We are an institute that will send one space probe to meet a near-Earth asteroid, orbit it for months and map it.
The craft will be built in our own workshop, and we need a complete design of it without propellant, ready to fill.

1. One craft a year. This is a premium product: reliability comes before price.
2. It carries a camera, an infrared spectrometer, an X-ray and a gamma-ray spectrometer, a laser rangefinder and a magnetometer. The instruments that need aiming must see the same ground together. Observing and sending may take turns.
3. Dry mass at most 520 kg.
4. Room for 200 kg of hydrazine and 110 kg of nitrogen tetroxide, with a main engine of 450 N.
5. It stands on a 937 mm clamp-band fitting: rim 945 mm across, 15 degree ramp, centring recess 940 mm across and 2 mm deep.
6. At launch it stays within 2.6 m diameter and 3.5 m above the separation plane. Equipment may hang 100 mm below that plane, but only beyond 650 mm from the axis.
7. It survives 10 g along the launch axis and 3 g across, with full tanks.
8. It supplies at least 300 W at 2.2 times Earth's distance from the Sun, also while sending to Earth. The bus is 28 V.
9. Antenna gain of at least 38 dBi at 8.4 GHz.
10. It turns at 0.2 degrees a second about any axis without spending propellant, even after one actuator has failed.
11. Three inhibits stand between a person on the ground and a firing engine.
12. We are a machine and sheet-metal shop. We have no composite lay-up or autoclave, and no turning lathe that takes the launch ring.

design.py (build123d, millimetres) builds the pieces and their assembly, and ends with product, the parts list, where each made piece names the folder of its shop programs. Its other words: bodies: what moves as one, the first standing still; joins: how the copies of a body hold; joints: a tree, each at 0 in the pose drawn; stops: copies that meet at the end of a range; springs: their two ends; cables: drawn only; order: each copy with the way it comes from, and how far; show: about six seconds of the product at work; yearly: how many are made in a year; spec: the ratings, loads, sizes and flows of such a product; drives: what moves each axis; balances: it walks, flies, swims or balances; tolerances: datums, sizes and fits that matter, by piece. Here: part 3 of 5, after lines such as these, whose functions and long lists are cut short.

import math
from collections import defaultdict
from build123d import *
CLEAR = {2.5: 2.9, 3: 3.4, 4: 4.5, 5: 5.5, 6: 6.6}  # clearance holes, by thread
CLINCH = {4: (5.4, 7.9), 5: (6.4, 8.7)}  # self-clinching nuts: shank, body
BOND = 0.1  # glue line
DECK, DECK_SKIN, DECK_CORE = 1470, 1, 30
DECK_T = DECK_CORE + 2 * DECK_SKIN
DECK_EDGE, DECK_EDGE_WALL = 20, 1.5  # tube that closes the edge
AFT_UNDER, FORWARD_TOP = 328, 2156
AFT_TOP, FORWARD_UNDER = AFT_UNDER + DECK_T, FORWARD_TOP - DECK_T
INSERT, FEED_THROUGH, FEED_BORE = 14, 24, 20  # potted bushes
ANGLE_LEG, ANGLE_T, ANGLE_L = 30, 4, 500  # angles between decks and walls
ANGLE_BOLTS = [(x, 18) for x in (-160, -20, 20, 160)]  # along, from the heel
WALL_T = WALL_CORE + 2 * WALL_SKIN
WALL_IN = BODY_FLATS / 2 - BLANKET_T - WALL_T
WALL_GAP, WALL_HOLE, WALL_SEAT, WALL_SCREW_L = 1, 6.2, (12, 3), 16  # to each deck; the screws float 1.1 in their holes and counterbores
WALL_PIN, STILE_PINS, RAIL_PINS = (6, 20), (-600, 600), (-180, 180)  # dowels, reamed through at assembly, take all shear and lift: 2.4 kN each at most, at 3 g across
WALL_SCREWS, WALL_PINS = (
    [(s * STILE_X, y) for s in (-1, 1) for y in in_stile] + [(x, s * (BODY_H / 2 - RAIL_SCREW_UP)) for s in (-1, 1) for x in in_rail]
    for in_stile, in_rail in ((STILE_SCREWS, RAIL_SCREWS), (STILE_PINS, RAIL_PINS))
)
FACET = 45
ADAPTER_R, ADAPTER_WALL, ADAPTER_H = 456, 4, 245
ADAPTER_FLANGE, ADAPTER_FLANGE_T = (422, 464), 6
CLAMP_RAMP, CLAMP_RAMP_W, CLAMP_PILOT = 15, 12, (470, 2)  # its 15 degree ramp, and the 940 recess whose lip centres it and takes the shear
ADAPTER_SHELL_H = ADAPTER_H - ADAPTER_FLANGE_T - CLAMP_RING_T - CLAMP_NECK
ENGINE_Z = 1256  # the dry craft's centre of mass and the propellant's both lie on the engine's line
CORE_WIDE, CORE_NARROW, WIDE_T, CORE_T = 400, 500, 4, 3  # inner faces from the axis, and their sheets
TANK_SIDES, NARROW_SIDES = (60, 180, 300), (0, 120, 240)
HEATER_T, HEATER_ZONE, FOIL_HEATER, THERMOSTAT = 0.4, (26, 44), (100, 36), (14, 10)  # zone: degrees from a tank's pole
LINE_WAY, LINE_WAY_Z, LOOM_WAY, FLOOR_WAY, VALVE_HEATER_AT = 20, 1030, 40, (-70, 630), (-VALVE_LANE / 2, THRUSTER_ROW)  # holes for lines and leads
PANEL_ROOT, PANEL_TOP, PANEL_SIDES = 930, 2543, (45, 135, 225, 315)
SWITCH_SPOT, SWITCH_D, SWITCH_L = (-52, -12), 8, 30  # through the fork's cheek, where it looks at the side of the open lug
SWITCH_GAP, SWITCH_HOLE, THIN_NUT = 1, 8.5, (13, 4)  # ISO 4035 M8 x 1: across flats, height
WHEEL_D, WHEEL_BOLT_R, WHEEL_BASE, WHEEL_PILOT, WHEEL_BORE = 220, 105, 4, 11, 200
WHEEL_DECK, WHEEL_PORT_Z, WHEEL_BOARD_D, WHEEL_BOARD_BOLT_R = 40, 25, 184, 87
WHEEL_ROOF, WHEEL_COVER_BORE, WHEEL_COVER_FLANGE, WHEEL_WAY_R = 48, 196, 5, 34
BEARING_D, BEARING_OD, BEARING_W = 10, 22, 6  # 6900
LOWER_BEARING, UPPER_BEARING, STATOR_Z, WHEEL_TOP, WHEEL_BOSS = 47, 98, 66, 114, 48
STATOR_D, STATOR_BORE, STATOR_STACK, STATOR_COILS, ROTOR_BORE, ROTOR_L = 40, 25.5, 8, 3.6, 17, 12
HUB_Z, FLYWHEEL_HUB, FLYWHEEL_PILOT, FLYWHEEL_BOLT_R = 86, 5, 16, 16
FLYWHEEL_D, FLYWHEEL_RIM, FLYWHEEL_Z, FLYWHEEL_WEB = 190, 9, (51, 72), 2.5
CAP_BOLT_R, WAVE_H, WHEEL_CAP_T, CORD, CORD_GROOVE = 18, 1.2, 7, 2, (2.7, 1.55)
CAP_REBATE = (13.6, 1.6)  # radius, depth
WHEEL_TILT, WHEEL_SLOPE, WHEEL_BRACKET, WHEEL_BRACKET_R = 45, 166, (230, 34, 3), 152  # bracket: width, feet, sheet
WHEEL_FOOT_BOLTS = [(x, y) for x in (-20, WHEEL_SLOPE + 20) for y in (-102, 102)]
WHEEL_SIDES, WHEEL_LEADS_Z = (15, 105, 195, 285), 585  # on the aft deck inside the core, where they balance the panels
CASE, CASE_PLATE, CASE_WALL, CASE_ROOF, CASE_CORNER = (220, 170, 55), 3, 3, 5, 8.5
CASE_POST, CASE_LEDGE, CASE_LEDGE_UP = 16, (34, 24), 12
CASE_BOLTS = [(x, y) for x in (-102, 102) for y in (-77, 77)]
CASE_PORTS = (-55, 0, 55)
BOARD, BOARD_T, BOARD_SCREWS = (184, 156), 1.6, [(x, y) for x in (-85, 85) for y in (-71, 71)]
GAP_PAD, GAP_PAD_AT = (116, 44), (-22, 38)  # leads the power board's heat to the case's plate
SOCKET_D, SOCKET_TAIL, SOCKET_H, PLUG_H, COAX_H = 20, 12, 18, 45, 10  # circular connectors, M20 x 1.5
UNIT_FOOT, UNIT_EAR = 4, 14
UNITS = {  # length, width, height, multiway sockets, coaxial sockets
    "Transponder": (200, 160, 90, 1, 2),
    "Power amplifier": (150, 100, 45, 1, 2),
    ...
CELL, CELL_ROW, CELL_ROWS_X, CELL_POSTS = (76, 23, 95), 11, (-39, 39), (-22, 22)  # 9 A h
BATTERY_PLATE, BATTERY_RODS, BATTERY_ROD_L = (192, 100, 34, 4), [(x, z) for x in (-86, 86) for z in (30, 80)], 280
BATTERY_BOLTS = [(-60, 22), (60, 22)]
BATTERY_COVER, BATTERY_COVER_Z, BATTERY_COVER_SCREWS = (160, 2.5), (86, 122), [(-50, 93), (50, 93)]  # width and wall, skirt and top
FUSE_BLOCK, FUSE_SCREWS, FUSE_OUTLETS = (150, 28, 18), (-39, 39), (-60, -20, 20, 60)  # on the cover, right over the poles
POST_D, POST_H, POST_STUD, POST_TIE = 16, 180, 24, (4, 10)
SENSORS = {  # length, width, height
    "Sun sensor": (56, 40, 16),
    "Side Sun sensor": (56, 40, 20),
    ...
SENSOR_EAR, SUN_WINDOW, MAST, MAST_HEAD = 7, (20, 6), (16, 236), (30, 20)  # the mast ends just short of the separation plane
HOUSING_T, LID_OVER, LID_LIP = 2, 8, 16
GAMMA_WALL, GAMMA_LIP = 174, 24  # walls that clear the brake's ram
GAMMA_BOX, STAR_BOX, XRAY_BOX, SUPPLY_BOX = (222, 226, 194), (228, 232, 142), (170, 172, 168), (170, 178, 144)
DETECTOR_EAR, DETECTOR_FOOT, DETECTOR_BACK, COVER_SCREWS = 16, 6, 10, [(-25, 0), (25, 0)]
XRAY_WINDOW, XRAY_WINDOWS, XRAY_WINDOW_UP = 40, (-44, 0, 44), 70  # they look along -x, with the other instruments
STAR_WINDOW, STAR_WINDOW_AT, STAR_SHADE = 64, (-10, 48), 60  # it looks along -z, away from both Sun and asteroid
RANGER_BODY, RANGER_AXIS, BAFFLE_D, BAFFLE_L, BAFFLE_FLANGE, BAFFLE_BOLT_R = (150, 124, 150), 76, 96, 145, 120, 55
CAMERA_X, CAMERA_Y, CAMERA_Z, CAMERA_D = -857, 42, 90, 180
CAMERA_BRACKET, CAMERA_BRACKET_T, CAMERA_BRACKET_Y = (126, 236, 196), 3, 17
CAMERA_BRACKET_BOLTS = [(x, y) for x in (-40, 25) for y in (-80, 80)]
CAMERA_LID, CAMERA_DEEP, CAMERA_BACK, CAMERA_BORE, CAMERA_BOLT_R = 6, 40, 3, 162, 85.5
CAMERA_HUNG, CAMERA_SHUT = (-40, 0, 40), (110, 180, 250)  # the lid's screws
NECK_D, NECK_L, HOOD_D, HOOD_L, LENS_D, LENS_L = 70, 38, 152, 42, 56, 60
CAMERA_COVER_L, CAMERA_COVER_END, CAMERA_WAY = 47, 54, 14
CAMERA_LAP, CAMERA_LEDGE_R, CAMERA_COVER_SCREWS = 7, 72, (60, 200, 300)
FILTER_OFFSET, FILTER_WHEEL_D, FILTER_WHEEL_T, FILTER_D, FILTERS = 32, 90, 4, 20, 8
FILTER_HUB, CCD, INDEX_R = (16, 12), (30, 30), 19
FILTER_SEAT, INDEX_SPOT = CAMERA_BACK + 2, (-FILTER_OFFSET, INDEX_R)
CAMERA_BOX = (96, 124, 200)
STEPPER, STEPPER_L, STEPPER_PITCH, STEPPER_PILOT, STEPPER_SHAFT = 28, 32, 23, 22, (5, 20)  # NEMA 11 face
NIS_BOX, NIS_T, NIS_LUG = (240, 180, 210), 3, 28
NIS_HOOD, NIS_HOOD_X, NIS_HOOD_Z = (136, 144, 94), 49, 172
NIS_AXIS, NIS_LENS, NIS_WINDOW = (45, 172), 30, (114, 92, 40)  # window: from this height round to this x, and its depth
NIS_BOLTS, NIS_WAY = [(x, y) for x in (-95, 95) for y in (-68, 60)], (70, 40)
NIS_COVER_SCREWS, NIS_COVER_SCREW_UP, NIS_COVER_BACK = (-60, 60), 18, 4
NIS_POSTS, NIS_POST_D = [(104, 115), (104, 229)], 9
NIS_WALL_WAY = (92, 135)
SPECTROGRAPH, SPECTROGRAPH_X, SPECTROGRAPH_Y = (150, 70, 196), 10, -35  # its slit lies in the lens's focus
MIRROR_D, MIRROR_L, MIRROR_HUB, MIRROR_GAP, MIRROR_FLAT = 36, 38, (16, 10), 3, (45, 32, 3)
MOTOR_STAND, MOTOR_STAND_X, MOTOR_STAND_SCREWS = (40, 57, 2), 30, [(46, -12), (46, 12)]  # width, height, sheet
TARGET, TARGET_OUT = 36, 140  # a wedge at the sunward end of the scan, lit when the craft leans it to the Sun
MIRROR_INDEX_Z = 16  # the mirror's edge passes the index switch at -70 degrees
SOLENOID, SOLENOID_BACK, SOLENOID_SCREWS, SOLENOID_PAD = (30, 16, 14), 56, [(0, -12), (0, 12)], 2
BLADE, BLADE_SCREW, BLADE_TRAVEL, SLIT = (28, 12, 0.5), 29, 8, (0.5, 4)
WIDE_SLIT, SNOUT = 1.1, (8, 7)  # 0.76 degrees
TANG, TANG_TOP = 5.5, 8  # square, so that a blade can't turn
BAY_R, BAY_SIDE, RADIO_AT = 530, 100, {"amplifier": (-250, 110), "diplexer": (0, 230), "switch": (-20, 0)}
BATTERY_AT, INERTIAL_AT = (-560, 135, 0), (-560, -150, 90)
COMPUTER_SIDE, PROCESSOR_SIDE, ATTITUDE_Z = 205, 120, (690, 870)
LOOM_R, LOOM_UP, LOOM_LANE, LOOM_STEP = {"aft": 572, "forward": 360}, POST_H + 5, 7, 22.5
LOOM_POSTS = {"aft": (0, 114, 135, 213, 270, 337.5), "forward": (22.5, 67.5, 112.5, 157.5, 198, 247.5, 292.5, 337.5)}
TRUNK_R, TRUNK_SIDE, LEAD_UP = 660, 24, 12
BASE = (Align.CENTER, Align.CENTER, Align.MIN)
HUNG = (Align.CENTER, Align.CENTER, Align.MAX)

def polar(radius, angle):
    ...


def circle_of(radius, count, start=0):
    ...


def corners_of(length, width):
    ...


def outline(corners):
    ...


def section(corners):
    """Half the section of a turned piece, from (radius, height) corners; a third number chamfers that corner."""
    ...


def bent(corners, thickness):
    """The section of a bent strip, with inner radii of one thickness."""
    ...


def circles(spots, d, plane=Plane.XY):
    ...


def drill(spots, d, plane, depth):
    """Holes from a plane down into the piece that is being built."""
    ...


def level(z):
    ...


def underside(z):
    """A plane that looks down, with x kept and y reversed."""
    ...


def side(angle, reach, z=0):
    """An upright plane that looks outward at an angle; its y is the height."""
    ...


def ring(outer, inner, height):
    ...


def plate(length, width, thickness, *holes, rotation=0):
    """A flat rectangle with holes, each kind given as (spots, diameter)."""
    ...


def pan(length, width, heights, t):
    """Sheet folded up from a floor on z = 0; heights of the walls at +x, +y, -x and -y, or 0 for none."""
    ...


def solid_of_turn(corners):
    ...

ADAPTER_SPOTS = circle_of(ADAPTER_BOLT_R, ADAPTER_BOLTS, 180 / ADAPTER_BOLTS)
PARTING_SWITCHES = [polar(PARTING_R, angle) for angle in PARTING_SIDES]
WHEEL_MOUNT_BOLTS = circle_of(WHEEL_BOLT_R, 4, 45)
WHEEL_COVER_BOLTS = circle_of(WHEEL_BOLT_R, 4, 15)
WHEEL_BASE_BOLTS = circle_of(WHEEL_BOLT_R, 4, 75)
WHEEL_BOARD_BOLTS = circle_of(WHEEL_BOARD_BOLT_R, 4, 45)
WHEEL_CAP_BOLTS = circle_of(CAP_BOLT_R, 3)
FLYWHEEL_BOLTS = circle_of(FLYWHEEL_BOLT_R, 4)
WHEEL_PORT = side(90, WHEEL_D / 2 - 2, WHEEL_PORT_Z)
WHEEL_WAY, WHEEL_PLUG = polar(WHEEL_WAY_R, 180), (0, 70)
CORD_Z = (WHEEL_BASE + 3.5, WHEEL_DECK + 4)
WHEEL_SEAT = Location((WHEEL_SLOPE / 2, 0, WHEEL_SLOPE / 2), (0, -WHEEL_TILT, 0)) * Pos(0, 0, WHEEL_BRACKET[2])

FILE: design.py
def make_flywheel():
    outer, inner, (low, high), top = FLYWHEEL_D / 2, FLYWHEEL_D / 2 - FLYWHEEL_RIM, FLYWHEEL_Z, HUB_Z + FLYWHEEL_HUB
    with BuildPart() as wheel:
        revolve(section([(FLYWHEEL_PILOT / 2, HUB_Z, 0.5), (38, HUB_Z), (inner, high - FLYWHEEL_WEB), (inner, low, 0.5), (outer, low, 0.5), (outer, high, 0.5), (inner, high), (31, top), (FLYWHEEL_PILOT / 2, top, 0.5)]), Axis.Z)
        drill(FLYWHEEL_BOLTS, CLEAR[4], level(top), FLYWHEEL_HUB)
    return wheel.part


def make_bearing_inner_ring():
    return solid_of_turn([(BEARING_D / 2, 0, 0.3), (6.9, 0), (6.9, BEARING_W), (BEARING_D / 2, BEARING_W, 0.3)])


def make_bearing_outer_ring():
    return solid_of_turn([(7, 0.3), (9.1, 0.3), (9.1, 0), (BEARING_OD / 2, 0, 0.3), (BEARING_OD / 2, BEARING_W, 0.3), (9.1, BEARING_W), (9.1, BEARING_W - 0.3), (7, BEARING_W - 0.3)])


def make_wave_washer():
    return ring(21.6, 17.8, WAVE_H)


def make_wheel_stator():
    outer, inner, top = STATOR_D / 2, STATOR_BORE / 2, STATOR_STACK + STATOR_COILS
    return solid_of_turn([(inner, 0), (inner + 1.3, 0), (inner + 1.3, -STATOR_COILS, 1), (outer - 1.5, -STATOR_COILS, 1), (outer - 1.5, 0), (outer, 0, 0.2), (outer, STATOR_STACK), (outer - 1.5, STATOR_STACK), (outer - 1.5, top + 1.2), (inner + 0.4, top + 1.2), (inner + 0.4, STATOR_STACK), (inner, STATOR_STACK)])


def make_wheel_rotor():
    return solid_of_turn([(ROTOR_BORE / 2, 0, 0.3), (STATOR_BORE / 2 - 0.4, 0), (STATOR_BORE / 2 - 0.4, ROTOR_L), (ROTOR_BORE / 2, ROTOR_L, 0.3)])


def o_ring(bore):
    with BuildPart() as seal:
        Torus(bore / 2 - CORD_GROOVE[1] + CORD / 2, CORD / 2)
    return seal.part


def make_base_seal():
    return o_ring(WHEEL_BORE - 0.1)


def make_cover_seal():
    return o_ring(WHEEL_COVER_BORE - 0.1)


def make_cap_seal():
    with BuildPart() as seal:
        Torus((BEARING_OD + CORD) / 2, CORD / 2)
    return seal.part


def make_wheel_board():
    with BuildPart() as board:
        Cylinder(WHEEL_BOARD_D / 2, BOARD_T, align=BASE)
        drill(WHEEL_BOARD_BOLTS, 3.2, level(BOARD_T), BOARD_T)
    return board.part


def make_wheel_bracket():
    width, feet, t = WHEEL_BRACKET
    with BuildPart() as bracket:
        extrude(bent([(WHEEL_SLOPE + feet, 0), (WHEEL_SLOPE, 0), (WHEEL_SLOPE, WHEEL_SLOPE), (0, 0), (-feet, 0)], t), amount=width / 2, both=True)
        drill(WHEEL_FOOT_BOLTS, CLEAR[5], level(t), t)
        drill(WHEEL_MOUNT_BOLTS, CLINCH[4][0], Plane(WHEEL_SEAT), t)
    return bracket.part


# ---------------------------------------------------------------- electronics


def case_room(corner):
    """The outline of the case's pocket, which leaves a block in each corner."""
    x, y = CASE[0] / 2 - CASE_WALL, CASE[1] / 2 - CASE_WALL
    a, b = CASE[0] / 2 - corner[0], CASE[1] / 2 - corner[1]
    quarter = [(x, b, CASE_CORNER), (a, b, 4), (a, y, CASE_CORNER)]
    return outline([(sx * p, sy * q, r) for sx, sy in ((1, 1), (-1, 1), (-1, -1), (1, -1)) for p, q, r in quarter[:: sx * sy]])


def case_outline():
    return outline([(x * CASE[0] / 2, y * CASE[1] / 2, 4) for x, y in ((-1, -1), (1, -1), (1, 1), (-1, 1))])


def make_case():
    """Open at z = 0; the board hangs under its corner blocks, the sockets sit in its roof."""
    with BuildPart() as case:
        extrude(case_outline(), amount=CASE[2], dir=(0, 0, 1))
        extrude(case_room((CASE_POST, CASE_POST)), amount=CASE_LEDGE_UP, dir=(0, 0, 1), mode=Mode.SUBTRACT)
        extrude(case_room(CASE_LEDGE), amount=CASE[2] - CASE_ROOF, dir=(0, 0, 1), mode=Mode.SUBTRACT)
        drill(CASE_BOLTS, CLEAR[5], level(CASE[2]), CASE[2])
        drill(BOARD_SCREWS, 3, level(CASE_LEDGE_UP + 8), 8)
        drill([(x, 0) for x in CASE_PORTS], SOCKET_D, level(CASE[2]), CASE_ROOF)
    return case.part


def make_case_plate():
    with BuildPart() as cover:
        extrude(case_outline(), amount=CASE_PLATE, dir=(0, 0, 1))
        drill(CASE_BOLTS, CLEAR[5], level(CASE_PLATE), CASE_PLATE)
    return cover.part


def case_board():
    return plate(*BOARD, BOARD_T, (BOARD_SCREWS, 3.2))


def make_power_board():
    return case_board()


def make_switch_board():
    return case_board()


def make_processor_board():
    return case_board()


def make_attitude_board():
    return case_board()


def make_gap_pad():
    with BuildPart() as pad:
        Box(*GAP_PAD, CASE_LEDGE_UP - BOARD_T, align=BASE)
    return pad.part


def make_driver_board():
    return case_board()


def unit_bolts(name):
    return corners_of(UNITS[name][0] - UNIT_EAR, UNITS[name][1] - UNIT_EAR)


def unit_ports(name):
    """Places of a bought unit's multiway socket and of its coaxial ones."""
    _, width, _, multiway, coaxial = UNITS[name]
    return [(0, -width / 5)] * multiway, [(28 * (k - (coaxial - 1) / 2), multiway * width / 4) for k in range(coaxial)]


def make_unit(name):
    length, width, height = UNITS[name][:3]
    multiway, coaxial = unit_ports(name)
    with BuildPart() as unit:
        Box(length - 2 * UNIT_EAR, width, height, align=BASE)
        chamfer(unit.edges().group_by(Axis.Z)[-1], 2)
        add(plate(length, width, UNIT_FOOT, (unit_bolts(name), CLEAR[5])))
        for spots, d, tall in ((multiway, SOCKET_D, SOCKET_H), (coaxial, 6.35, COAX_H)):
            if spots:
                extrude(circles(spots, d, level(height)), amount=tall)
    return unit.part


def sensor_bolts(name):
    return [(s * (SENSORS[name][0] / 2 - SENSOR_EAR), 0) for s in (-1, 1)]


def make_sensor(name):
    length, width, height = SENSORS[name]
    with BuildPart() as sensor:
        add(plate(length, width, UNIT_FOOT, (sensor_bolts(name), CLEAR[5])))
        Box(length - 4 * SENSOR_EAR, width, height, align=BASE)
        if name.endswith("Sun sensor"):
            with Locations(side(90, width / 2, height - SUN_WINDOW[1]) if name.startswith("Side") else level(height)):
                Box(*SUN_WINDOW, 1, align=HUNG, mode=Mode.SUBTRACT)
    return sensor.part


def make_aft_antenna():
    with BuildPart() as antenna:
        add(make_sensor("Aft antenna"))
        Cylinder(MAST[0] / 2, MAST[1], align=BASE)
        with Locations((0, 0, MAST[1])):
            Cylinder(MAST_HEAD[0] / 2, MAST_HEAD[1], align=HUNG)
    return antenna.part


def make_battery_cell():
    with BuildPart() as cell:
        Box(*CELL, align=BASE)
        extrude(circles([(x, 0) for x in CELL_POSTS], 8, level(CELL[2])), amount=8)
    return cell.part


def make_battery_plate():
    """The cells bear on x = 0; the foot points away from them."""
    width, height, foot, t = BATTERY_PLATE
    with BuildPart() as end:
        extrude(bent([(foot, 0), (0, 0), (0, height)], t), amount=width / 2, both=True)
        drill([(out, y) for y, out in BATTERY_BOLTS], CLEAR[5], level(t), t)
        drill(BATTERY_RODS, CLEAR[5], side(0, t), t)
        drill(BATTERY_COVER_SCREWS, 4, side(0, t), t)
    return end.part


BATTERY_HALF = CELL[1] * CELL_ROW / 2
BATTERY_COVER_HALF = BATTERY_HALF + BATTERY_PLATE[3] + BATTERY_COVER[1]

POLE_ROW = CELL[1] / 2 - BATTERY_HALF


def make_battery_cover():
    """Over the posts and links; two slots set it on the end plates."""
    (width, wall), (skirt, top), (_, plate_h, _, t) = BATTERY_COVER, BATTERY_COVER_Z, BATTERY_PLATE
    with BuildPart() as cover:
        with Locations((0, 0, skirt)):
            Box(width, 2 * BATTERY_COVER_HALF, top - skirt, align=BASE)
            Box(width - 2 * wall, 2 * (BATTERY_COVER_HALF - wall), top - skirt - wall, align=BASE, mode=Mode.SUBTRACT)
        with Locations(*[(0, s * (BATTERY_HALF + t / 2 - 0.5), plate_h) for s in (-1, 1)]):
            Box(width, t + 1, plate_h, align=HUNG, mode=Mode.SUBTRACT)
        drill(BATTERY_COVER_SCREWS, CLEAR[4], side(90, BATTERY_COVER_HALF), 2 * BATTERY_COVER_HALF)
        drill([(x, POLE_ROW) for x in FUSE_SCREWS], CLEAR[4], level(top), wall)
        drill([(x + post, POLE_ROW) for x, post in zip(CELL_ROWS_X, CELL_POSTS)], 8, level(top), wall)
    return cover.part


def make_fuse_block():
    with BuildPart() as block:
        Box(*FUSE_BLOCK, align=BASE)
        drill([(x, 0) for x in FUSE_SCREWS], 4, underside(0), 10)
    return block.part


# ---------------------------------------------------------------- instruments


def detector_bolts(box):
    return corners_of(box[0] - 2 * DETECTOR_EAR, box[1] - 2 * DETECTOR_EAR)


def detector_way(box):
    return (box[0] / 2 - 2 * DETECTOR_EAR, -box[1] / 2 + 3 * DETECTOR_EAR)


def make_detector(box, body):
    """A bought detector that fills a housing: a foot, a body (a diameter, or length and width), and two tapped holes for the cover."""
    height = box[2] - HOUSING_T
    with BuildPart() as detector:
        add(plate(box[0] - DETECTOR_EAR, box[1] - DETECTOR_EAR, DETECTOR_FOOT, (detector_bolts(box), CLEAR[5]), ([detector_way(box)], FEED_BORE)))
        if isinstance(body, tuple):
            with Locations((-DETECTOR_BACK, 0)):
                Box(*body, height, align=BASE)
        else:
            Cylinder(body / 2, height, align=BASE)
        drill(COVER_SCREWS, 4, level(height), 12)
    return detector.part


def housing(box, height):
    with BuildPart() as tub:
        add(pan(*box[:2], [height] * 4, HOUSING_T))
        drill(detector_bolts(box), CLEAR[5], level(HOUSING_T), HOUSING_T)
        drill([detector_way(box)], FEED_BORE, level(HOUSING_T), HOUSING_T)
    return tub.part


def cover(length, width, height):
    with BuildPart() as tub:
        add(pan(length, width, [height] * 4, HOUSING_T))
        drill(COVER_SCREWS, CLEAR[4], level(HOUSING_T), HOUSING_T)
    return tub.part


def make_gamma_housing():
    return housing(GAMMA_BOX, GAMMA_WALL)


def make_gamma_lid():
    return cover(GAMMA_BOX[0] + 2 * LID_OVER, GAMMA_BOX[1] + 2 * LID_OVER, GAMMA_LIP)


def make_star_housing():
    return housing(STAR_BOX, STAR_BOX[2])


def make_star_lid():
    with BuildPart() as lid:
        add(cover(STAR_BOX[0] + 2 * LID_OVER, STAR_BOX[1] + 2 * LID_OVER, LID_LIP))
        drill([STAR_WINDOW_AT], STAR_WINDOW, underside(0), HOUSING_T)
    return lid.part


def make_star_camera():
    box, body = DETECTORS["Star camera"][:2]
    with BuildPart() as camera:
        add(make_detector(box, body))
        drill([STAR_WINDOW_AT], STAR_WINDOW - 2, level(box[2] - HOUSING_T), STAR_SHADE)
    return camera.part


def make_xray_detector():
    box, body = DETECTORS["X-ray detector"][:2]
    with BuildPart() as detector:
        add(make_detector(box, body))
        extrude(circles([(x, XRAY_WINDOW_UP) for x in XRAY_WINDOWS], XRAY_WINDOW - 2, side(180, 0)), amount=box[0] / 2 - 3 * HOUSING_T)
    return detector.part


def make_xray_cover():
    with BuildPart() as tub:
        add(cover(*XRAY_BOX[:2], XRAY_BOX[2] - 1))
        drill([(x, XRAY_BOX[2] - XRAY_WINDOW_UP) for x in XRAY_WINDOWS], XRAY_WINDOW, side(180, XRAY_BOX[0] / 2), HOUSING_T)
    return tub.part


def make_supply_cover():
    return cover(*SUPPLY_BOX[:2], SUPPLY_BOX[2] - 1)


RANGER_BOLTS = corners_of(RANGER_BODY[0] - 50, RANGER_BODY[1] + 14)
RANGER_FOOT = (RANGER_BODY[0] - 30, RANGER_BODY[1] + 28)
RANGER_FACE = side(0, RANGER_BODY[0] / 2, RANGER_AXIS)
BAFFLE_BOLTS = circle_of(BAFFLE_BOLT_R, 4, 45)


def make_rangefinder():
    with BuildPart() as ranger:
        Box(*RANGER_BODY, align=BASE)
        add(plate(*RANGER_FOOT, UNIT_FOOT, (RANGER_BOLTS, CLEAR[5])))
        drill([(0, 0)], 70, RANGER_FACE, 6)
        drill(BAFFLE_BOLTS, 4, RANGER_FACE, 10)
    return ranger.part


def make_rangefinder_baffle():
    outer = BAFFLE_D / 2
    with BuildPart() as baffle:
        revolve(section([(35, 0), (BAFFLE_FLANGE / 2, 0), (BAFFLE_FLANGE / 2, 4, 0.5), (outer, 4), (outer, BAFFLE_L, 1), (outer - 3, BAFFLE_L), (outer - 3, 40), (35, 40)]), Axis.Z)
        drill(BAFFLE_BOLTS, CLEAR[4], level(4), 4)
    return baffle.part


STEPPER_SCREWS = corners_of(STEPPER_PITCH, STEPPER_PITCH)
CAMERA_BOLTS = [polar(CAMERA_BOLT_R, angle) for angle in CAMERA_HUNG + CAMERA_SHUT]
CAMERA_REAR = -CAMERA_LID - CAMERA_DEEP
CAMERA_COVER_SEAT = CAMERA_D / 2 - 4
KEY_WAY = side(180, CAMERA_D / 2, CAMERA_REAR + FILTER_SEAT + FILTER_HUB[1] / 2)
CAMERA_BOX_BOLTS = corners_of(CAMERA_BOX[0] - 30, CAMERA_BOX[1] + 14)


def make_stepper_body():
    with BuildPart() as motor:
        Box(STEPPER, STEPPER, STEPPER_L, align=HUNG)
        chamfer(motor.edges().filter_by(Axis.Z), 2.5)
        Cylinder(STEPPER_PILOT / 2, 2, align=BASE)
        drill(STEPPER_SCREWS, 2.5, level(0), 3.5)
        drill([(0, 0)], STEPPER_SHAFT[0] + 0.2, level(2), 7)
    return motor.part


def make_stepper_shaft():
    d, length = STEPPER_SHAFT
    with BuildPart() as shaft:
        with Locations((0, 0, -5)):
            Cylinder(d / 2, length + 5, align=BASE)
        with Locations((d / 2 - 0.5, 0, 4)):
            Box(d, d, length, align=(Align.MIN, Align.CENTER, Align.MIN), mode=Mode.SUBTRACT)
    return shaft.part


def make_camera_bracket():
    """Its front wall lies on z = 0; the flange at +y stands on the deck."""
    length, width, height = CAMERA_BRACKET
    with BuildPart() as bracket:
        add(pan(width, height, (length, length, length, 0), CAMERA_BRACKET_T))
        drill([(y, length / 2 - x) for x, y in CAMERA_BRACKET_BOLTS], CLEAR[5], side(90, height / 2), CAMERA_BRACKET_T)
        drill([(CAMERA_Y - CAMERA_BRACKET_Y + y, CAMERA_Z + x + height / 2 - AFT_UNDER) for x, y in CAMERA_BOLTS[: len(CAMERA_HUNG)]], CLEAR[4], level(CAMERA_BRACKET_T), CAMERA_BRACKET_T)
    return bracket.part


def make_camera_body():
    outer, bore, front, floor, lap = CAMERA_D / 2, CAMERA_BORE / 2, -CAMERA_LID, CAMERA_REAR + CAMERA_BACK, CAMERA_REAR + CAMERA_LAP
    with BuildPart() as body:
        revolve(section([(11, CAMERA_REAR), (CAMERA_COVER_SEAT - 2.05, CAMERA_REAR, 0.5), (CAMERA_COVER_SEAT - 2.05, lap), (outer, lap, 0.5), (outer, front), (bore, front, 0.5), (bore - 3, lap), (CAMERA_LEDGE_R, lap), (CAMERA_LEDGE_R, floor), (11, floor)]), Axis.Z)
        for angle in CAMERA_COVER_SCREWS:
            drill([(0, lap - CAMERA_LAP / 2)], 3, side(angle, CAMERA_COVER_SEAT - 2), 9)
        drill(CAMERA_BOLTS, 4, level(front), 10)
        drill([(-FILTER_OFFSET, 0)], STEPPER_PILOT + 0.1, level(floor), CAMERA_BACK)
        drill([(x - FILTER_OFFSET, y) for x, y in STEPPER_SCREWS], CLEAR[2.5], level(floor), CAMERA_BACK)
        drill([INDEX_SPOT], SWITCH_D, level(floor), CAMERA_BACK)
        drill([(0, 0)], 4, KEY_WAY, 14)  # a key reaches the filter wheel's set screw
    return body.part


def make_camera_lid():
    outer, neck, lens = CAMERA_D / 2, NECK_D / 2, (LENS_D + BOND) / 2
    with BuildPart() as lid:
        revolve(section([(lens - 3, -CAMERA_LID), (outer, -CAMERA_LID), (outer, 0, 0.5), (neck, 0), (neck, NECK_L - 8), (neck - 2.05, NECK_L - 8), (neck - 2.05, NECK_L, 0.5), (lens, NECK_L, 0.5), (lens, 0), (lens - 3, 0)]), Axis.Z)
        drill(CAMERA_BOLTS, CLEAR[4], level(0), CAMERA_LID)
    return lid.part


def make_camera_hood():
    outer, seat = HOOD_D / 2, NECK_D / 2 - 2
    return solid_of_turn([(seat, 0, 0.5), (outer, 0, 8), (outer, HOOD_L, 1), (outer - 3, HOOD_L), (outer - 3, 12), (outer - 10, 8), (seat, 8)])


def make_camera_cover():
    seat, end = CAMERA_COVER_SEAT, CAMERA_COVER_END
    with BuildPart() as cone:
        revolve(section([(CAMERA_WAY / 2, -CAMERA_COVER_L), (end, -CAMERA_COVER_L), (seat, -CAMERA_LAP - 1), (seat, 0), (seat - 2, 0, 0.5), (seat - 2, -CAMERA_LAP - 0.5), (end - 1, 2 - CAMERA_COVER_L), (CAMERA_WAY / 2, 2 - CAMERA_COVER_L)]), Axis.Z)
        for angle in CAMERA_COVER_SCREWS:
            drill([(0, -CAMERA_LAP / 2)], CLEAR[3], side(angle, seat), 3)
    return cone.part


def make_camera_lens():
    return solid_of_turn([(0, 0), (LENS_D / 2, 0, 0.5), (LENS_D / 2, LENS_L), (LENS_D / 2 - 3, LENS_L), (LENS_D / 2 - 3, LENS_L - 3), (0, LENS_L - 3)])


def make_image_sensor():
    with BuildPart() as sensor:
        Cylinder(CCD[0] / 2, CCD[1], align=HUNG)
        Cylinder(11 - BOND / 2, CAMERA_BACK, align=BASE)
    return sensor.part


def make_filter_wheel():
    hub, hub_l = FILTER_HUB
    top = hub_l + FILTER_WHEEL_T
    with BuildPart() as wheel:
        revolve(section([(STEPPER_SHAFT[0] / 2, 0, 0.3), (hub / 2, 0, 0.5), (hub / 2, hub_l), (FILTER_WHEEL_D / 2, hub_l), (FILTER_WHEEL_D / 2, top, 0.5), (STEPPER_SHAFT[0] / 2, top, 0.3)]), Axis.Z)
        drill(circle_of(FILTER_OFFSET, FILTERS), FILTER_D - 2, level(top), FILTER_WHEEL_T)
        drill(circle_of(FILTER_OFFSET, FILTERS), FILTER_D + BOND, level(top), 2)
        drill([polar(INDEX_R, 90 + 180 / FILTERS)], SWITCH_D, level(top), FILTER_WHEEL_T)  # the index, half a place before a filter
        drill([(0, hub_l / 2)], 3, side(180, hub / 2), hub / 2)
    return wheel.part


def make_filter():
    with BuildPart() as glass:
        Cylinder(FILTER_D / 2, 2, align=BASE)
    return glass.part


def make_camera_electronics():
    length, width, _ = CAMERA_BOX
    with BuildPart() as box:
        Box(*CAMERA_BOX, align=BASE)
        chamfer(box.edges().group_by(Axis.Z)[-1].sort_by(Axis.X)[0], 70)
        add(plate(length - 10, width + 28, UNIT_FOOT, (CAMERA_BOX_BOLTS, CLEAR[5])))
    return box.part


NIS_FRAME_L = NIS_BOX[0] - 2 * HOUSING_T
NIS_FACE = Plane((0, NIS_BOX[1] / 2, 0), x_dir=(1, 0, 0), z_dir=(0, -1, 0))  # the frame's outer face, looking in; its y is the height
SPECTROGRAPH_BOLTS = corners_of(SPECTROGRAPH[0] + 16, SPECTROGRAPH[1] - 20)
SLIT_FACE = Plane((NIS_AXIS[0] - SPECTROGRAPH_X, SPECTROGRAPH[1] / 2, NIS_AXIS[1] - NIS_T), x_dir=(1, 0, 0), z_dir=(0, 1, 0))
SOLENOID_SEATS = [SLIT_FACE.location * Pos(-SOLENOID_BACK, 0, 0), SLIT_FACE.location * Rot(0, 0, -90) * Pos(-SOLENOID_BACK, 0, SOLENOID_PAD)]


def make_spectrometer_frame():
    length, width, height = NIS_FRAME_L, NIS_BOX[1], NIS_BOX[2]
    face, (x, z) = NIS_FACE.offset(NIS_T), NIS_AXIS
    left, right, top = NIS_HOOD_X - NIS_HOOD[0] / 2, length / 2 - NIS_T - 0.2, NIS_HOOD_Z + NIS_HOOD[1] / 2
    with BuildPart() as frame:
        add(pan(length, width, (NIS_LUG, height, NIS_LUG, 0), NIS_T))
        extrude(NIS_FACE * outline([(left, height), (right, height), (right, top), (left, top)]), amount=NIS_T, dir=(0, -1, 0))
        drill([(SPECTROGRAPH_X + a, SPECTROGRAPH_Y + b) for a, b in SPECTROGRAPH_BOLTS] + NIS_BOLTS[1::2], CLEAR[5], level(NIS_T), NIS_T)
        drill([NIS_WAY], FEED_BORE, level(NIS_T), NIS_T)
        drill([NIS_AXIS], NIS_LENS + BOND, face, NIS_T)
        drill([NIS_WALL_WAY], 10, face, NIS_T)
        drill(NIS_POSTS, CLEAR[4], face, NIS_T)
        drill([(x + a, z + b) for a, b in MOTOR_STAND_SCREWS], 3, face, NIS_T)
        for angle in (0, 180):
            drill([(y, NIS_COVER_SCREW_UP) for y in NIS_COVER_SCREWS], 3, side(angle, length / 2), NIS_T)
    return frame.part


def make_spectrometer_cover():
    """Its back lies on z = 0; the flange at +y is the roof."""
    length, width, height = NIS_BOX
    deep = width - NIS_T + NIS_COVER_BACK
    with BuildPart() as tub:
        add(pan(length, height - 1, (deep, deep, deep, 0), HOUSING_T))
        for angle, s in ((0, 1), (180, -1)):
            drill([(s * (NIS_COVER_SCREW_UP - (height + 1) / 2), width / 2 + NIS_COVER_BACK + y) for y in NIS_COVER_SCREWS], CLEAR[3], side(angle, length / 2), HOUSING_T)
    return tub.part


def make_spectrograph():
    length, width, _ = SPECTROGRAPH
    with BuildPart() as unit:
        Box(*SPECTROGRAPH, align=BASE)
        add(plate(length + 32, width, UNIT_FOOT, (SPECTROGRAPH_BOLTS, CLEAR[5])))
        with Locations(SOLENOID_SEATS[1]):
            Box(SOLENOID[0], 32, SOLENOID_PAD, align=HUNG)
        with Locations(SLIT_FACE):
            Cylinder(SNOUT[0] / 2, SNOUT[1], align=BASE)
        with Locations(SLIT_FACE.offset(SNOUT[1])):
            Box(WIDE_SLIT, WIDE_SLIT, 4, mode=Mode.SUBTRACT)
        for seat in SOLENOID_SEATS:
            drill(SOLENOID_SCREWS, 3, Plane(seat), 8)
    return unit.part


def make_telescope_lens():
    with BuildPart() as lens:
        Cylinder(NIS_LENS / 2, 7, align=BASE)
    return lens.part


def make_solenoid_body():
    length, _, height = SOLENOID
    with BuildPart() as body:
        Box(*SOLENOID, align=BASE)
        add(plate(12, 32, 2, (SOLENOID_SCREWS, CLEAR[3])))
        with Locations((length / 2, 0, height / 2)):
            Box(12, TANG + 0.1, TANG + 0.1, mode=Mode.SUBTRACT)
        drill([(0, height / 2)], 8.2, side(0, length / 2 - 5), BLADE_TRAVEL + 10)
    return body.part


def make_solenoid_plunger():
    length, _, height = SOLENOID
    core = length / 2 - 5 - BLADE_TRAVEL
    with BuildPart() as plunger:
        extrude(circles([(0, height / 2)], 8, side(0, core)), amount=-10)
        with Locations((core, 0, height / 2)):
            Box(BLADE_SCREW + 4 - core, TANG, TANG, align=(Align.MIN, Align.CENTER, Align.CENTER))
        with Locations((BLADE_SCREW - 5, 0, TANG_TOP)):
            Box(12, 8, 4, align=(Align.MIN, Align.CENTER, Align.MIN), mode=Mode.SUBTRACT)
        drill([(BLADE_SCREW, 0)], 2.5, level(TANG_TOP), 6)
    return plunger.part


def blade(slit):
    """Its screw hole is at the origin; one stroke on, its far end lies over the wide slit."""
    length, width, t = BLADE
    with BuildPart() as piece:
        with BuildSketch():
            with Locations((length / 2 - 4.9, 0)):
                Rectangle(length, width)
            Circle(CLEAR[2.5] / 2, mode=Mode.SUBTRACT)
            if slit:
                with Locations((SOLENOID_BACK - BLADE_SCREW - BLADE_TRAVEL, 0)):
                    Rectangle(*SLIT, mode=Mode.SUBTRACT)
        extrude(amount=t)
    return piece.part


def make_slit_blade():
    return blade(slit=True)


def make_shutter_blade():
    return blade(slit=False)


def mirror_blank():
    (hub, hub_l), bore, top = MIRROR_HUB, STEPPER_SHAFT[0] / 2, MIRROR_HUB[1] + MIRROR_L
    return solid_of_turn([(bore, 0, 0.3), (hub / 2, 0, 0.5), (hub / 2, hub_l), (MIRROR_D / 2, hub_l), (MIRROR_D / 2, top), (0, top), (0, 17), (bore, 17)])


MIRROR_FACE = Location((0, 0, MIRROR_HUB[1] + MIRROR_L - MIRROR_D / 2), (0, -45, 0))


def make_mirror_flat():
    """Set along its seat by its own thickness, so that the middle of its face lies on the axis."""
    length, width, t = MIRROR_FLAT
    with BuildPart() as flat:
        with BuildSketch(), Locations((t, 0)):
            Ellipse(length / 2, width / 2)
        extrude(amount=t)
    return flat.part


def make_scan_mirror():
    """The flat's carrier: about z, with its hub's end at z = 0; it looks along -x and on along +z."""
    hub, hub_l = MIRROR_HUB
    with BuildPart() as mirror:
        add(mirror_blank())
        with Locations(MIRROR_FACE):
            Box(2 * MIRROR_D, 2 * MIRROR_D, MIRROR_D, align=BASE, mode=Mode.SUBTRACT)
        drill([(0, hub_l / 2)], 3, side(90, hub / 2), hub / 2)
    return mirror.part


def make_motor_stand():
    """Its foot stands on the frame at z = 0; the motor's axis is z."""
    width, height, t = MOTOR_STAND
    with BuildPart() as stand:
        extrude(bent([(MOTOR_STAND_SCREWS[0][0] + 7, 0), (MOTOR_STAND_X, 0), (MOTOR_STAND_X, height - t), (-width / 2, height - t)], t), amount=width / 2, both=True)
        drill(MOTOR_STAND_SCREWS, CLEAR[3], level(t), t)
        drill([(0, 0)], STEPPER_PILOT + 0.3, level(height), t)
        drill(STEPPER_SCREWS, CLEAR[2.5], level(height), t)
        drill([(0, MIRROR_INDEX_Z)], SWITCH_HOLE, side(0, MOTOR_STAND_X + t), t)
    return stand.part


def make_mirror_hood():
    """Its floor is the outer face; the window runs round from the wall at -x into the one at +y."""
    (length, width, height), (start, end, deep) = NIS_HOOD, NIS_WINDOW
    with BuildPart() as hood:
        add(pan(length, width, [height] * 4, HOUSING_T))
        drill([(x - NIS_HOOD_X, z - NIS_HOOD_Z) for x, z in NIS_POSTS], CLEAR[4], level(HOUSING_T), HOUSING_T)
        with Locations((end - NIS_HOOD_X, start - NIS_HOOD_Z, height)):
            Box(length, width, deep, align=(Align.MAX, Align.MIN, Align.MAX), mode=Mode.SUBTRACT)
    return hood.part


def make_hood_post():
    length = NIS_HOOD[2] - HOUSING_T
    with BuildPart() as post:
        revolve(section([(0, 0), (NIS_POST_D / 2, 0, 0.5), (NIS_POST_D / 2, length, 0.5), (0, length)]), Axis.Z)
        drill([(0, 0)], 4, level(length), 11)
        drill([(0, 0)], 4, underside(0), 11)
    return post.part


def make_calibration_target():
    """Its gold face rises at 45 degrees along +x, away from the mirror."""
    with BuildPart() as target:
        extrude(Plane.XZ * outline([(0, 0), (TARGET, 0), (TARGET, TARGET), (0, 1)]), amount=TARGET / 2, both=True)
    return target.part


# ---------------------------------------------------------------- placing, fastening and order

UP, DOWN, AHEAD = (0, 0, 1), (0, 0, -1), (1, 0, 0)
FLIP = Rot(180, 0, 0)
PLACES, BODIES, INSERTS, WAYS, FOOTPRINTS = (defaultdict(list) for _ in range(5))
GROUPS, JOINS, JOINTS, STOPS, SPRINGS, DRIVES, CABLES = ([] for _ in range(7))


def point(at, x=0, y=0, z=0):
    return (at * Pos(x, y, z)).position


def listed(vector):
    return [round(value, 4) + 0 for value in vector]


def heading(at, way=UP):
    return listed(point(at, *way) - at.position)


def spot(radius, angle, z, aside=0):
    return point(Rot(0, 0, angle), radius, aside, z)


def deck_at(z):
    return "aft" if z < ENGINE_Z else "forward"


def on_deck(z, x, y, turn=0):
    """A place on the deck face at height z, with its z pointing away from the deck."""
    at = Pos(x, y, z) * Rot(0, 0, turn)
    return at * FLIP if z in (AFT_UNDER, FORWARD_UNDER) else at


def in_bay(z, angle, radius, aside, turn=0):
    return Rot(0, 0, angle) * on_deck(z, radius, aside, turn)


def join(kind, copies, *others):
    JOINS.extend([copy, other, kind] for copy in copies for other in others)


class Stage:
    """A sub-assembly, with the steps that put it together. A way is given in the frame of the place."""

    def __init__(self, name, body=None):
        self.name, self.body, self.steps = name, body, []

    def place(self, piece, at, body=None):
        PLACES[piece].append(at)
        copy = f"{piece}-{len(PLACES[piece])}"
        if body or self.body:
            BODIES[body or self.body].append(copy)
        return copy

    def step(self, copies, at, way=UP, travel=60):
        self.steps.append({"put": copies, "from": heading(at, way), "travel": travel})
        return copies

    def by_way(self, at, *moves):
        """The last step comes in round a corner: the moves lead from its place outward."""
        self.steps[-1] = {"put": self.steps[-1]["put"], "path": [heading(at, move) for move in moves]}

    def put(self, piece, at, way=UP, travel=60, body=None):
        return self.step([self.place(piece, at, body)], at, way, travel)[0]

    def put_all(self, piece, at, spots, way=UP, travel=60):
        return self.step([self.place(piece, at * Pos(*place)) for place in spots], at, way, travel)

    def unit(self, fixed, moving, at, body, way=UP, travel=60, turn=0):
        """Both parts of a bought unit that moves."""
        return self.step([self.place(fixed, at), self.place(moving, at * Rot(0, 0, turn), body)], at, way, travel)

    def take(self, stage, at=Location(), way=UP, travel=60):
        GROUPS.append({"group": stage.name, "steps": stage.steps})
        self.step([f"@{stage.name}"], at, way, travel)

    def screw(self, size, at, spots, z=0, kind="Screw", travel=0):
        return self.put_all(f"{kind} {size}", at * Pos(0, 0, z), spots, travel=travel or int(size.split("x")[1]) + 8)

    def wall_screws(self, at, spots):
        return self.put_all("Wall screw", at * Pos(0, 0, WALL_T - WALL_SEAT[1]), spots, travel=WALL_SCREW_L + 8)

    def wall_dowels(self, at, bars):
        """Two in each of a wall's stiles and rails, in the order of these."""
        for k, dowel in enumerate(self.put_all("Wall dowel", at * Pos(0, 0, WALL_T), WALL_PINS, travel=WALL_PIN[1] + 8)):
            join("press", [dowel], bars[k // 2])

    def clinch(self, d, at, spots, sheet):
        """Nuts pressed into a sheet's far face, which is z = 0 of the place."""
        join("press", self.put_all(f"Clinch nut M{d}", at, spots, travel=12), sheet)

    def anchor(self, at, spots, grip, size="M5x16", travel=0):
        """Screws into inserts of the deck."""
        INSERTS[deck_at(at.position.Z)] += [tuple(listed(point(at, *place))[:2]) for place in spots]
        return self.screw(size, at, spots, grip, travel=travel)


def through_deck(z, place):
    """The corner of a lead that runs over a deck face and turns into a feed-through."""
    place = tuple(listed(place)[:2])
    if place not in WAYS[deck_at(z)]:
        WAYS[deck_at(z)].append(place)
    return point(on_deck(z, *place), z=LEAD_UP)


def uncover(at, length, width):
    """Cuts a deck's blanket away under what stands on it."""
    FOOTPRINTS[deck_at(at.position.Z)].append((*listed(at.position)[:2], bearing_of(Vector(heading(at, AHEAD))), length, width))


def bearing_of(place):
    return math.degrees(math.atan2(place.Y, place.X))


def over(place, z):
    return Vector(place.X, place.Y, z)


craft = Stage("craft")

# ---------------------------------------------------------------- decks and adapter


def sandwich(deck, under):
    stage, name = Stage(f"{deck} sandwich"), f"{deck.title()} deck"
    lower = stage.put(f"{name} skin", Pos(0, 0, under))
    core = stage.put(f"{name} core", Pos(0, 0, under + DECK_SKIN))
    edges = [stage.put("Deck edge", Rot(0, 0, angle - 90) * Pos(0, (DECK - DECK_EDGE) / 2, under + DECK_T / 2)) for angle in PANEL_SIDES]
    upper = stage.put(f"{name} skin", Pos(0, 0, under + DECK_T - DECK_SKIN))
    join("glue", [core, *edges], lower, upper)
    return (stage, core, upper, lower) if deck == "aft" else (stage, core, lower, upper)


def inner_face(stage, deck, z, skin):
    """The angles that take the walls, and the posts that carry the loom."""
    for angle in range(0, 360, FACET):
        at = in_bay(z, angle, WALL_IN, 0, 90 if deck == "aft" else -90)
        join("glue", [stage.put("Deck angle", at)], skin)
        stage.anchor(at, ANGLE_BOLTS, ANGLE_T)
    spots = [polar(LOOM_R[deck] + 2 * LOOM_LANE, angle) for angle in LOOM_POSTS[deck]]
    INSERTS[deck] += [tuple(listed(point(on_deck(z, *place)))[:2]) for place in spots]
    for piece, up in (("Post stud", POST_STUD / 2), ("Harness post", 0)):
        stage.step([stage.place(piece, on_deck(z, *place) * Pos(0, 0, up)) for place in spots], on_deck(z, 0, 0))


aft_sandwich, aft_core, aft_skin, aft_outside = sandwich("aft", AFT_UNDER)
forward_sandwich, forward_core, forward_skin, forward_outside = sandwich("forward", FORWARD_UNDER)

clamp_ring = craft.put("Clamp ring", Pos(0, 0, AFT_UNDER - ADAPTER_H))
adapter_shell = craft.put("Adapter shell", Pos(0, 0, AFT_UNDER - ADAPTER_FLANGE_T - ADAPTER_SHELL_H))
join("weld", [clamp_ring, craft.put("Adapter flange", Pos(0, 0, AFT_UNDER - ADAPTER_FLANGE_T))], adapter_shell)
parting_switches = [Pos(*place, AFT_UNDER - ADAPTER_H + CLAMP_PILOT[1] + SWITCH_GAP) * FLIP for place in PARTING_SWITCHES]  # they sense the launcher's ring
for at in parting_switches:
    craft.put("Proximity switch", at, DOWN, 20)
craft.take(aft_sandwich)
craft.anchor(on_deck(AFT_UNDER, 0, 0), ADAPTER_SPOTS, ADAPTER_FLANGE_T)
inner_face(craft, "aft", AFT_TOP, aft_skin)

forward_deck = Stage("forward deck")
forward_deck.take(forward_sandwich)
inner_face(forward_deck, "forward", FORWARD_UNDER, forward_skin)

# ---------------------------------------------------------------- cables

LOOM, COAX, TUBE, WRAPPED, GREY_LEAD = "white plastic", "copper", "titanium", "#8a6e00 plastic", "grey plastic"


def cable(corners, d, finish=LOOM, moving=None):
    """A cable through corners, each rounded as far as its legs allow; its first end may ride on a moving body."""
    corners = [Vector(c) for c in corners]
    corners = [b for a, b in zip([None, *corners], corners) if a is None or (b - a).length > 0.5]
    legs = [b - a for a, b in zip(corners, corners[1:])]
    shares = [leg.length * (0.9 if k in (0, len(legs) - 1) else 0.48) for k, leg in enumerate(legs)]
    marks = [(corners[0], legs[0])]
    for k, corner in enumerate(corners[1:-1]):
        reach = min(4 * d, shares[k], shares[k + 1])
        if legs[k].get_angle(legs[k + 1]) > 1:
            marks += [(corner - legs[k].normalized() * reach, legs[k]), (corner + legs[k + 1].normalized() * reach, legs[k + 1])]
    marks.append((corners[-1], legs[-1]))
    CABLES.append({"d": d, "finish": finish, "through": [[moving if moving and k < 2 else "frame", listed(at), listed(way.normalized())] for k, (at, way) in enumerate(marks)]})


def along_loom(deck, a, b, lane):
    """From over a to over b, by the shorter way round a deck's loom."""
    radius, up = LOOM_R[deck] + LOOM_LANE * (lane % 5), LOOM_UP + LOOM_LANE * (lane // 5 % 5)
    z = AFT_TOP + up if deck == "aft" else FORWARD_UNDER - up
    start = bearing_of(a)
    end = start + (bearing_of(b) - start + 180) % 360 - 180
    ties = [k * LOOM_STEP for k in range(-16, 17) if min(start, end) + 10 < k * LOOM_STEP < max(start, end) - 10]
    ring_way = [spot(radius, angle, z) for angle in [start, *sorted(ties, reverse=end < start), end]] if ties else []
    ends = [over(place, z) for place in (a, b)]
    return [ends[0], *[tie for tie in ring_way if all((tie - place).length > 70 for place in ends)], ends[1]]


def wire(a, b, d=5, finish=LOOM, moving=None, decks=None):
    """From one end to another by the looms and a trunk. An end lists the corners from its terminal to where it drops to a loom."""
    lane, (here, there) = len(CABLES), decks or (deck_at(a[-1].Z), deck_at(b[-1].Z))
    if here == there:
        between = along_loom(here, a[-1], b[-1], lane)
    else:
        trunk = spot(TRUNK_R + LOOM_LANE * (lane % 5), math.copysign(TRUNK_SIDE, a[-1].Y + b[-1].Y), ENGINE_Z, LOOM_LANE * (lane // 5 % 5 - 2))
        between = along_loom(here, a[-1], trunk, lane) + along_loom(there, trunk, b[-1], lane)
    cable([*a, *between, *b[::-1]], d, finish, moving)


FLOOR_LEADS = []


def from_core_floor(start):
    """Carries an end on over the wheels and out through the valve wall, where each lead has its own place in the hole."""
    column, row = divmod(len(FLOOR_LEADS), 4)
    aside, z = FLOOR_WAY[0] + LOOM_LANE * (column - 1.5), FLOOR_WAY[1] + LOOM_LANE * (row - 1.5)
    way = [spot(reach, NARROW_SIDES[2], up, aside) for reach, up in ((CORE_NARROW - 110, WHEEL_LEADS_Z), (CORE_NARROW - 50, z), (CORE_NARROW + 50, z))]
    FLOOR_LEADS.append([*start, over(start[-1], WHEEL_LEADS_Z), *way])
    return FLOOR_LEADS[-1]


# ---------------------------------------------------------------- electronics


def plugged(stage, at):
    stage.put("Plug", at, travel=30)
    return [point(at, z=PLUG_H)]


def electronics_case(stage, at, board):
    """A case with its board and three sockets, on a deck or on a wall of the core; gives the ends at its plugs."""
    case, rim = Stage(f"case {len(PLACES['Case']) + 1}"), at * Pos(0, 0, CASE_PLATE)
    ports = [rim * Pos(x, 0, CASE[2]) for x in CASE_PORTS]
    card = rim * Pos(0, 0, CASE_LEDGE_UP - BOARD_T)
    case.put("Case", rim)
    case.put_all("Socket", rim, [(x, 0, CASE[2]) for x in CASE_PORTS], travel=20)
    case.put(board, card, DOWN, 30)
    case.screw("M3x8", card * FLIP, BOARD_SCREWS)
    floor, upright = stage.put("Case plate", at), abs(heading(at)[2]) < 0.5
    if board == "Power board":
        join("glue", [stage.put("Gap pad", rim * Pos(*GAP_PAD_AT))], floor)
    stage.take(case, at)
    if upright:
        stage.screw("M5x65", at, CASE_BOLTS, CASE_PLATE + CASE[2])
    else:
        stage.anchor(at, CASE_BOLTS, CASE_PLATE + CASE[2], "M5x70")
    for port, x in zip(ports, CASE_PORTS):
        cable([point(port, z=-SOCKET_TAIL), point(card, x, 0, BOARD_T)], 6)
    return [plugged(stage, port) + [point(port, z=PLUG_H + 18)] * upright for port in ports]


def bought_unit(stage, name, at):
    """Gives the end at its plug, and its coaxial sockets."""
    top, (multiway, coaxial) = at * Pos(0, 0, UNITS[name][2]), unit_ports(name)
    stage.put(name, at)
    stage.anchor(at, unit_bolts(name), UNIT_FOOT)
    return multiway and plugged(stage, top * Pos(*multiway[0])), [point(top, *place, COAX_H) for place in coaxial]


def foil_heater(stage, at, sheet):
    """Gives the end at its thermostat."""
    join("glue", [stage.put("Foil heater", at, travel=15)], sheet)
    return [point(at, z=THERMOSTAT[1] + out) for out in (0, 15)]


def battery(at):
    """Two rows of cells in series, drawn together by tie rods; gives the ends at its fuses, and those at its heaters."""
    pack, lid, t, top = Stage("battery"), Stage("battery cover"), BATTERY_PLATE[3], BATTERY_COVER_Z[1]
    ends = [at * Rot(0, 0, turn) * Pos(BATTERY_HALF, 0) for turn in (-90, 90)]
    plates, posts = [pack.put("Battery plate", ends[0])], []
    for x, s in zip(CELL_ROWS_X, (1, -1)):
        row = [at * Pos(x, POLE_ROW + CELL[1] * k) for k in range(CELL_ROW)]
        cells = [pack.put("Battery cell", place, travel=120) for place in row]
        JOINS.extend([a, b, "glue"] for a, b in zip([plates[0], *cells], cells))  # potted to each other
        posts += [point(place, post, 0, CELL[2] + 8) for k, place in enumerate(row[::s]) for post in CELL_POSTS[:: (-1) ** k]]
    plates.append(pack.put("Battery plate", ends[1], AHEAD))
    faces = [end * side(0, t).location for end in ends]
    pack.put_all("Tie rod", faces[0] * Pos(0, 0, BATTERY_ROD_L / 2 - BATTERY_HALF - t), BATTERY_RODS, travel=BATTERY_ROD_L + 10)
    for face in faces:
        pack.put_all("Lock nut M5", face, BATTERY_RODS, travel=20)
    warmers = [foil_heater(pack, face * Pos(0, BATTERY_PLATE[1] / 2), sheet) for face, sheet in zip(faces, plates)]
    lid.put("Battery cover", at)
    lid.put("Fuse block", at * Pos(0, POLE_ROW, top))
    lid.screw("M4x10", at * Pos(0, POLE_ROW, top) * FLIP, [(x, 0) for x in FUSE_SCREWS], BATTERY_COVER[1])
    pack.take(lid, at)
    for face in faces:
        pack.screw("M4x6", face, BATTERY_COVER_SCREWS, BATTERY_COVER[1])
    craft.take(pack, at)
    for end in ends:
        craft.anchor(end, [(out, y) for y, out in BATTERY_BOLTS], t)
    for a, b in zip(posts[1::2], posts[2::2]):
        cable([a, a + Vector(0, 0, 12), b + Vector(0, 0, 12), b], 3, COAX)
    for pole in (posts[0], posts[-1]):
        cable([pole, over(pole, at.position.Z + top)], 6)
    return [[point(at, x, POLE_ROW, top + FUSE_BLOCK[2])] for x in FUSE_OUTLETS], warmers


battery_fuses, heaters = battery(on_deck(AFT_TOP, *BATTERY_AT))
inertial_unit = bought_unit(craft, "Inertial unit", on_deck(AFT_TOP, *INERTIAL_AT))[0]

camera_processor = electronics_case(craft, in_bay(AFT_TOP, TANK_SIDES[0], BAY_R, 0, 90), "Driver board")
computers = [bought_unit(craft, "Flight computer", in_bay(AFT_TOP, TANK_SIDES[0], BAY_R, s * COMPUTER_SIDE, 90))[0] for s in (-1, 1)]
infrared_processor = electronics_case(craft, in_bay(AFT_TOP, TANK_SIDES[2], BAY_R, -PROCESSOR_SIDE, 90), "Driver board")
ray_processor = electronics_case(craft, in_bay(AFT_TOP, TANK_SIDES[2], BAY_R, PROCESSOR_SIDE, 90), "Processor board")

power_units = [electronics_case(forward_deck, on_deck(FORWARD_UNDER, BAY_R, s * BAY_SIDE), "Power board") for s in (1, -1)]
power_switches = [electronics_case(forward_deck, in_bay(FORWARD_UNDER, s * FACET, BAY_R, 0, 90), "Switch board") for s in (1, -1)]
antenna_switch, antenna_ports = bought_unit(forward_deck, "Antenna switch", on_deck(FORWARD_UNDER, *RADIO_AT["switch"], 90))
commanders, recorders, transponders, amplifiers = [], [], [], []
for s, port in ((1, antenna_ports[-1]), (-1, antenna_ports[0])):
    commanders.append(electronics_case(forward_deck, on_deck(FORWARD_UNDER, BAY_SIDE, s * BAY_R, 90), "Processor board"))
    recorders.append(bought_unit(forward_deck, "Recorder", on_deck(FORWARD_UNDER, -BAY_SIDE, s * BAY_R, 90))[0])
    transponder, exciter = bought_unit(forward_deck, "Transponder", on_deck(FORWARD_UNDER, -BAY_R, s * BAY_SIDE))
    (x, y), (u, v) = RADIO_AT["amplifier"], RADIO_AT["diplexer"]
    amplifier, stages = bought_unit(forward_deck, "Power amplifier", on_deck(FORWARD_UNDER, x, s * y))
    filters = bought_unit(forward_deck, "Diplexer", on_deck(FORWARD_UNDER, u, s * v))[1]
    transponders.append(transponder)
    amplifiers.append(amplifier)
    for k, ends in enumerate([(exciter[1], stages[0]), (stages[1], filters[0]), (filters[1], exciter[0]), (filters[2], port)]):
        cable([ends[0], *[over(end, FORWARD_UNDER - 130 - 8 * k) for end in ends], ends[1]], 4, COAX)

# ---------------------------------------------------------------- reaction wheels


def reaction_wheel(name, at):
    """Gives the end at its plug."""
    wheel, rotor, base = Stage(f"{name} unit"), Stage(f"{name} rotor", name), Stage(f"{name} base")

    def bearing_pair(z):
        return [wheel.unit("Bearing outer ring", "Bearing inner ring", at * Pos(0, 0, z + k * BEARING_W), name, travel=40) for k in (0, 1)]

    shaft = rotor.put("Wheel shaft", at)
    magnets = rotor.put("Wheel rotor", at * Pos(0, 0, STATOR_Z + (STATOR_STACK - ROTOR_L) / 2), DOWN, 40)
    rotor.put("Flywheel", at)
    rotor.screw("M4x10", at, FLYWHEEL_BOLTS, HUB_Z + FLYWHEEL_HUB)

    base.put("Wheel base", at)
    base.put("Base seal", at * Pos(0, 0, CORD_Z[0]))
    base.put("Wheel board", at * Pos(0, 0, WHEEL_PILOT))
    base.screw("M3x6", at, WHEEL_BOARD_BOLTS, WHEEL_PILOT + BOARD_T)

    housing = wheel.put("Wheel housing", at)
    lower = bearing_pair(LOWER_BEARING)
    stator = wheel.put("Wheel stator", at * Pos(0, 0, STATOR_Z))
    wheel.put("Cover seal", at * Pos(0, 0, CORD_Z[1]))
    wheel.take(rotor, at)
    dome_copy = wheel.put("Wheel cover", at, travel=90)
    wheel.screw("M4x12", at, WHEEL_COVER_BOLTS, WHEEL_DECK + WHEEL_COVER_FLANGE)
    upper = bearing_pair(UPPER_BEARING)
    wheel.put("Wave washer", at * Pos(0, 0, UPPER_BEARING + 2 * BEARING_W))
    wheel.put("Cap seal", at * Pos(0, 0, WHEEL_TOP - CAP_REBATE[1] / 2))
    wheel.put("Wheel cap", at * Pos(0, 0, WHEEL_TOP))
    wheel.screw("M3x12", at, WHEEL_CAP_BOLTS, WHEEL_TOP + WHEEL_CAP_T)
    port = at * WHEEL_PORT.location
    wheel.put("Socket", port, travel=20)
    wheel.take(base, at, DOWN)
    wheel.screw("M3x10", at * FLIP, [(x, -y) for x, y in WHEEL_BASE_BOLTS], kind="Sunk screw")
    wheel.put("Evacuation plug", at * Pos(0, 0, WHEEL_TOP + WHEEL_CAP_T), travel=15)
    join("glue", [stator], housing)
    join("glue", [magnets], shaft)
    join("glue", [outer for outer, _ in lower], housing)
    join("glue", [outer for outer, _ in upper], dome_copy)  # bonded under the wave washer's preload
    join("press", [inner for _, inner in lower + upper], shaft)

    craft.take(wheel, at)
    craft.screw("M4x50", at, WHEEL_MOUNT_BOLTS, WHEEL_DECK + WHEEL_COVER_FLANGE)
    JOINTS.append({"name": name, "type": "hinge", "on": "frame", "moves": name, "at": listed(point(at, z=STATOR_Z)), "axis": heading(at)})
    DRIVES.append({"joint": name, "by": [stator, magnets], "rated": 0.02, "peak": 0.03, "speed": 30000, "brake": False})
    card, coils = WHEEL_PILOT + BOARD_T, STATOR_Z + STATOR_STACK + 3
    cable([point(at, *WHEEL_WAY, card), point(at, *WHEEL_WAY, coils), point(at, 1.5 - STATOR_D / 2, 0, coils)], 3)
    cable([point(port, z=-SOCKET_TAIL), point(at, *WHEEL_PLUG, WHEEL_PORT_Z), point(at, *WHEEL_PLUG, card)], 3)
    return [*plugged(craft, port), point(port, z=PLUG_H + 35)]


wheels = []
for k, angle in enumerate(WHEEL_SIDES, 1):
    at, bracket = in_bay(AFT_TOP, angle, WHEEL_BRACKET_R, 0), Stage(f"wheel bracket {k}")
    sheet = bracket.put("Wheel bracket", at)
    bracket.clinch(4, at * WHEEL_SEAT * FLIP * Pos(0, 0, WHEEL_BRACKET[2]), WHEEL_MOUNT_BOLTS, sheet)
    craft.take(bracket, at)
    craft.anchor(at, WHEEL_FOOT_BOLTS, WHEEL_BRACKET[2])
    wheels.append(reaction_wheel(f"wheel {k}", at * WHEEL_SEAT))
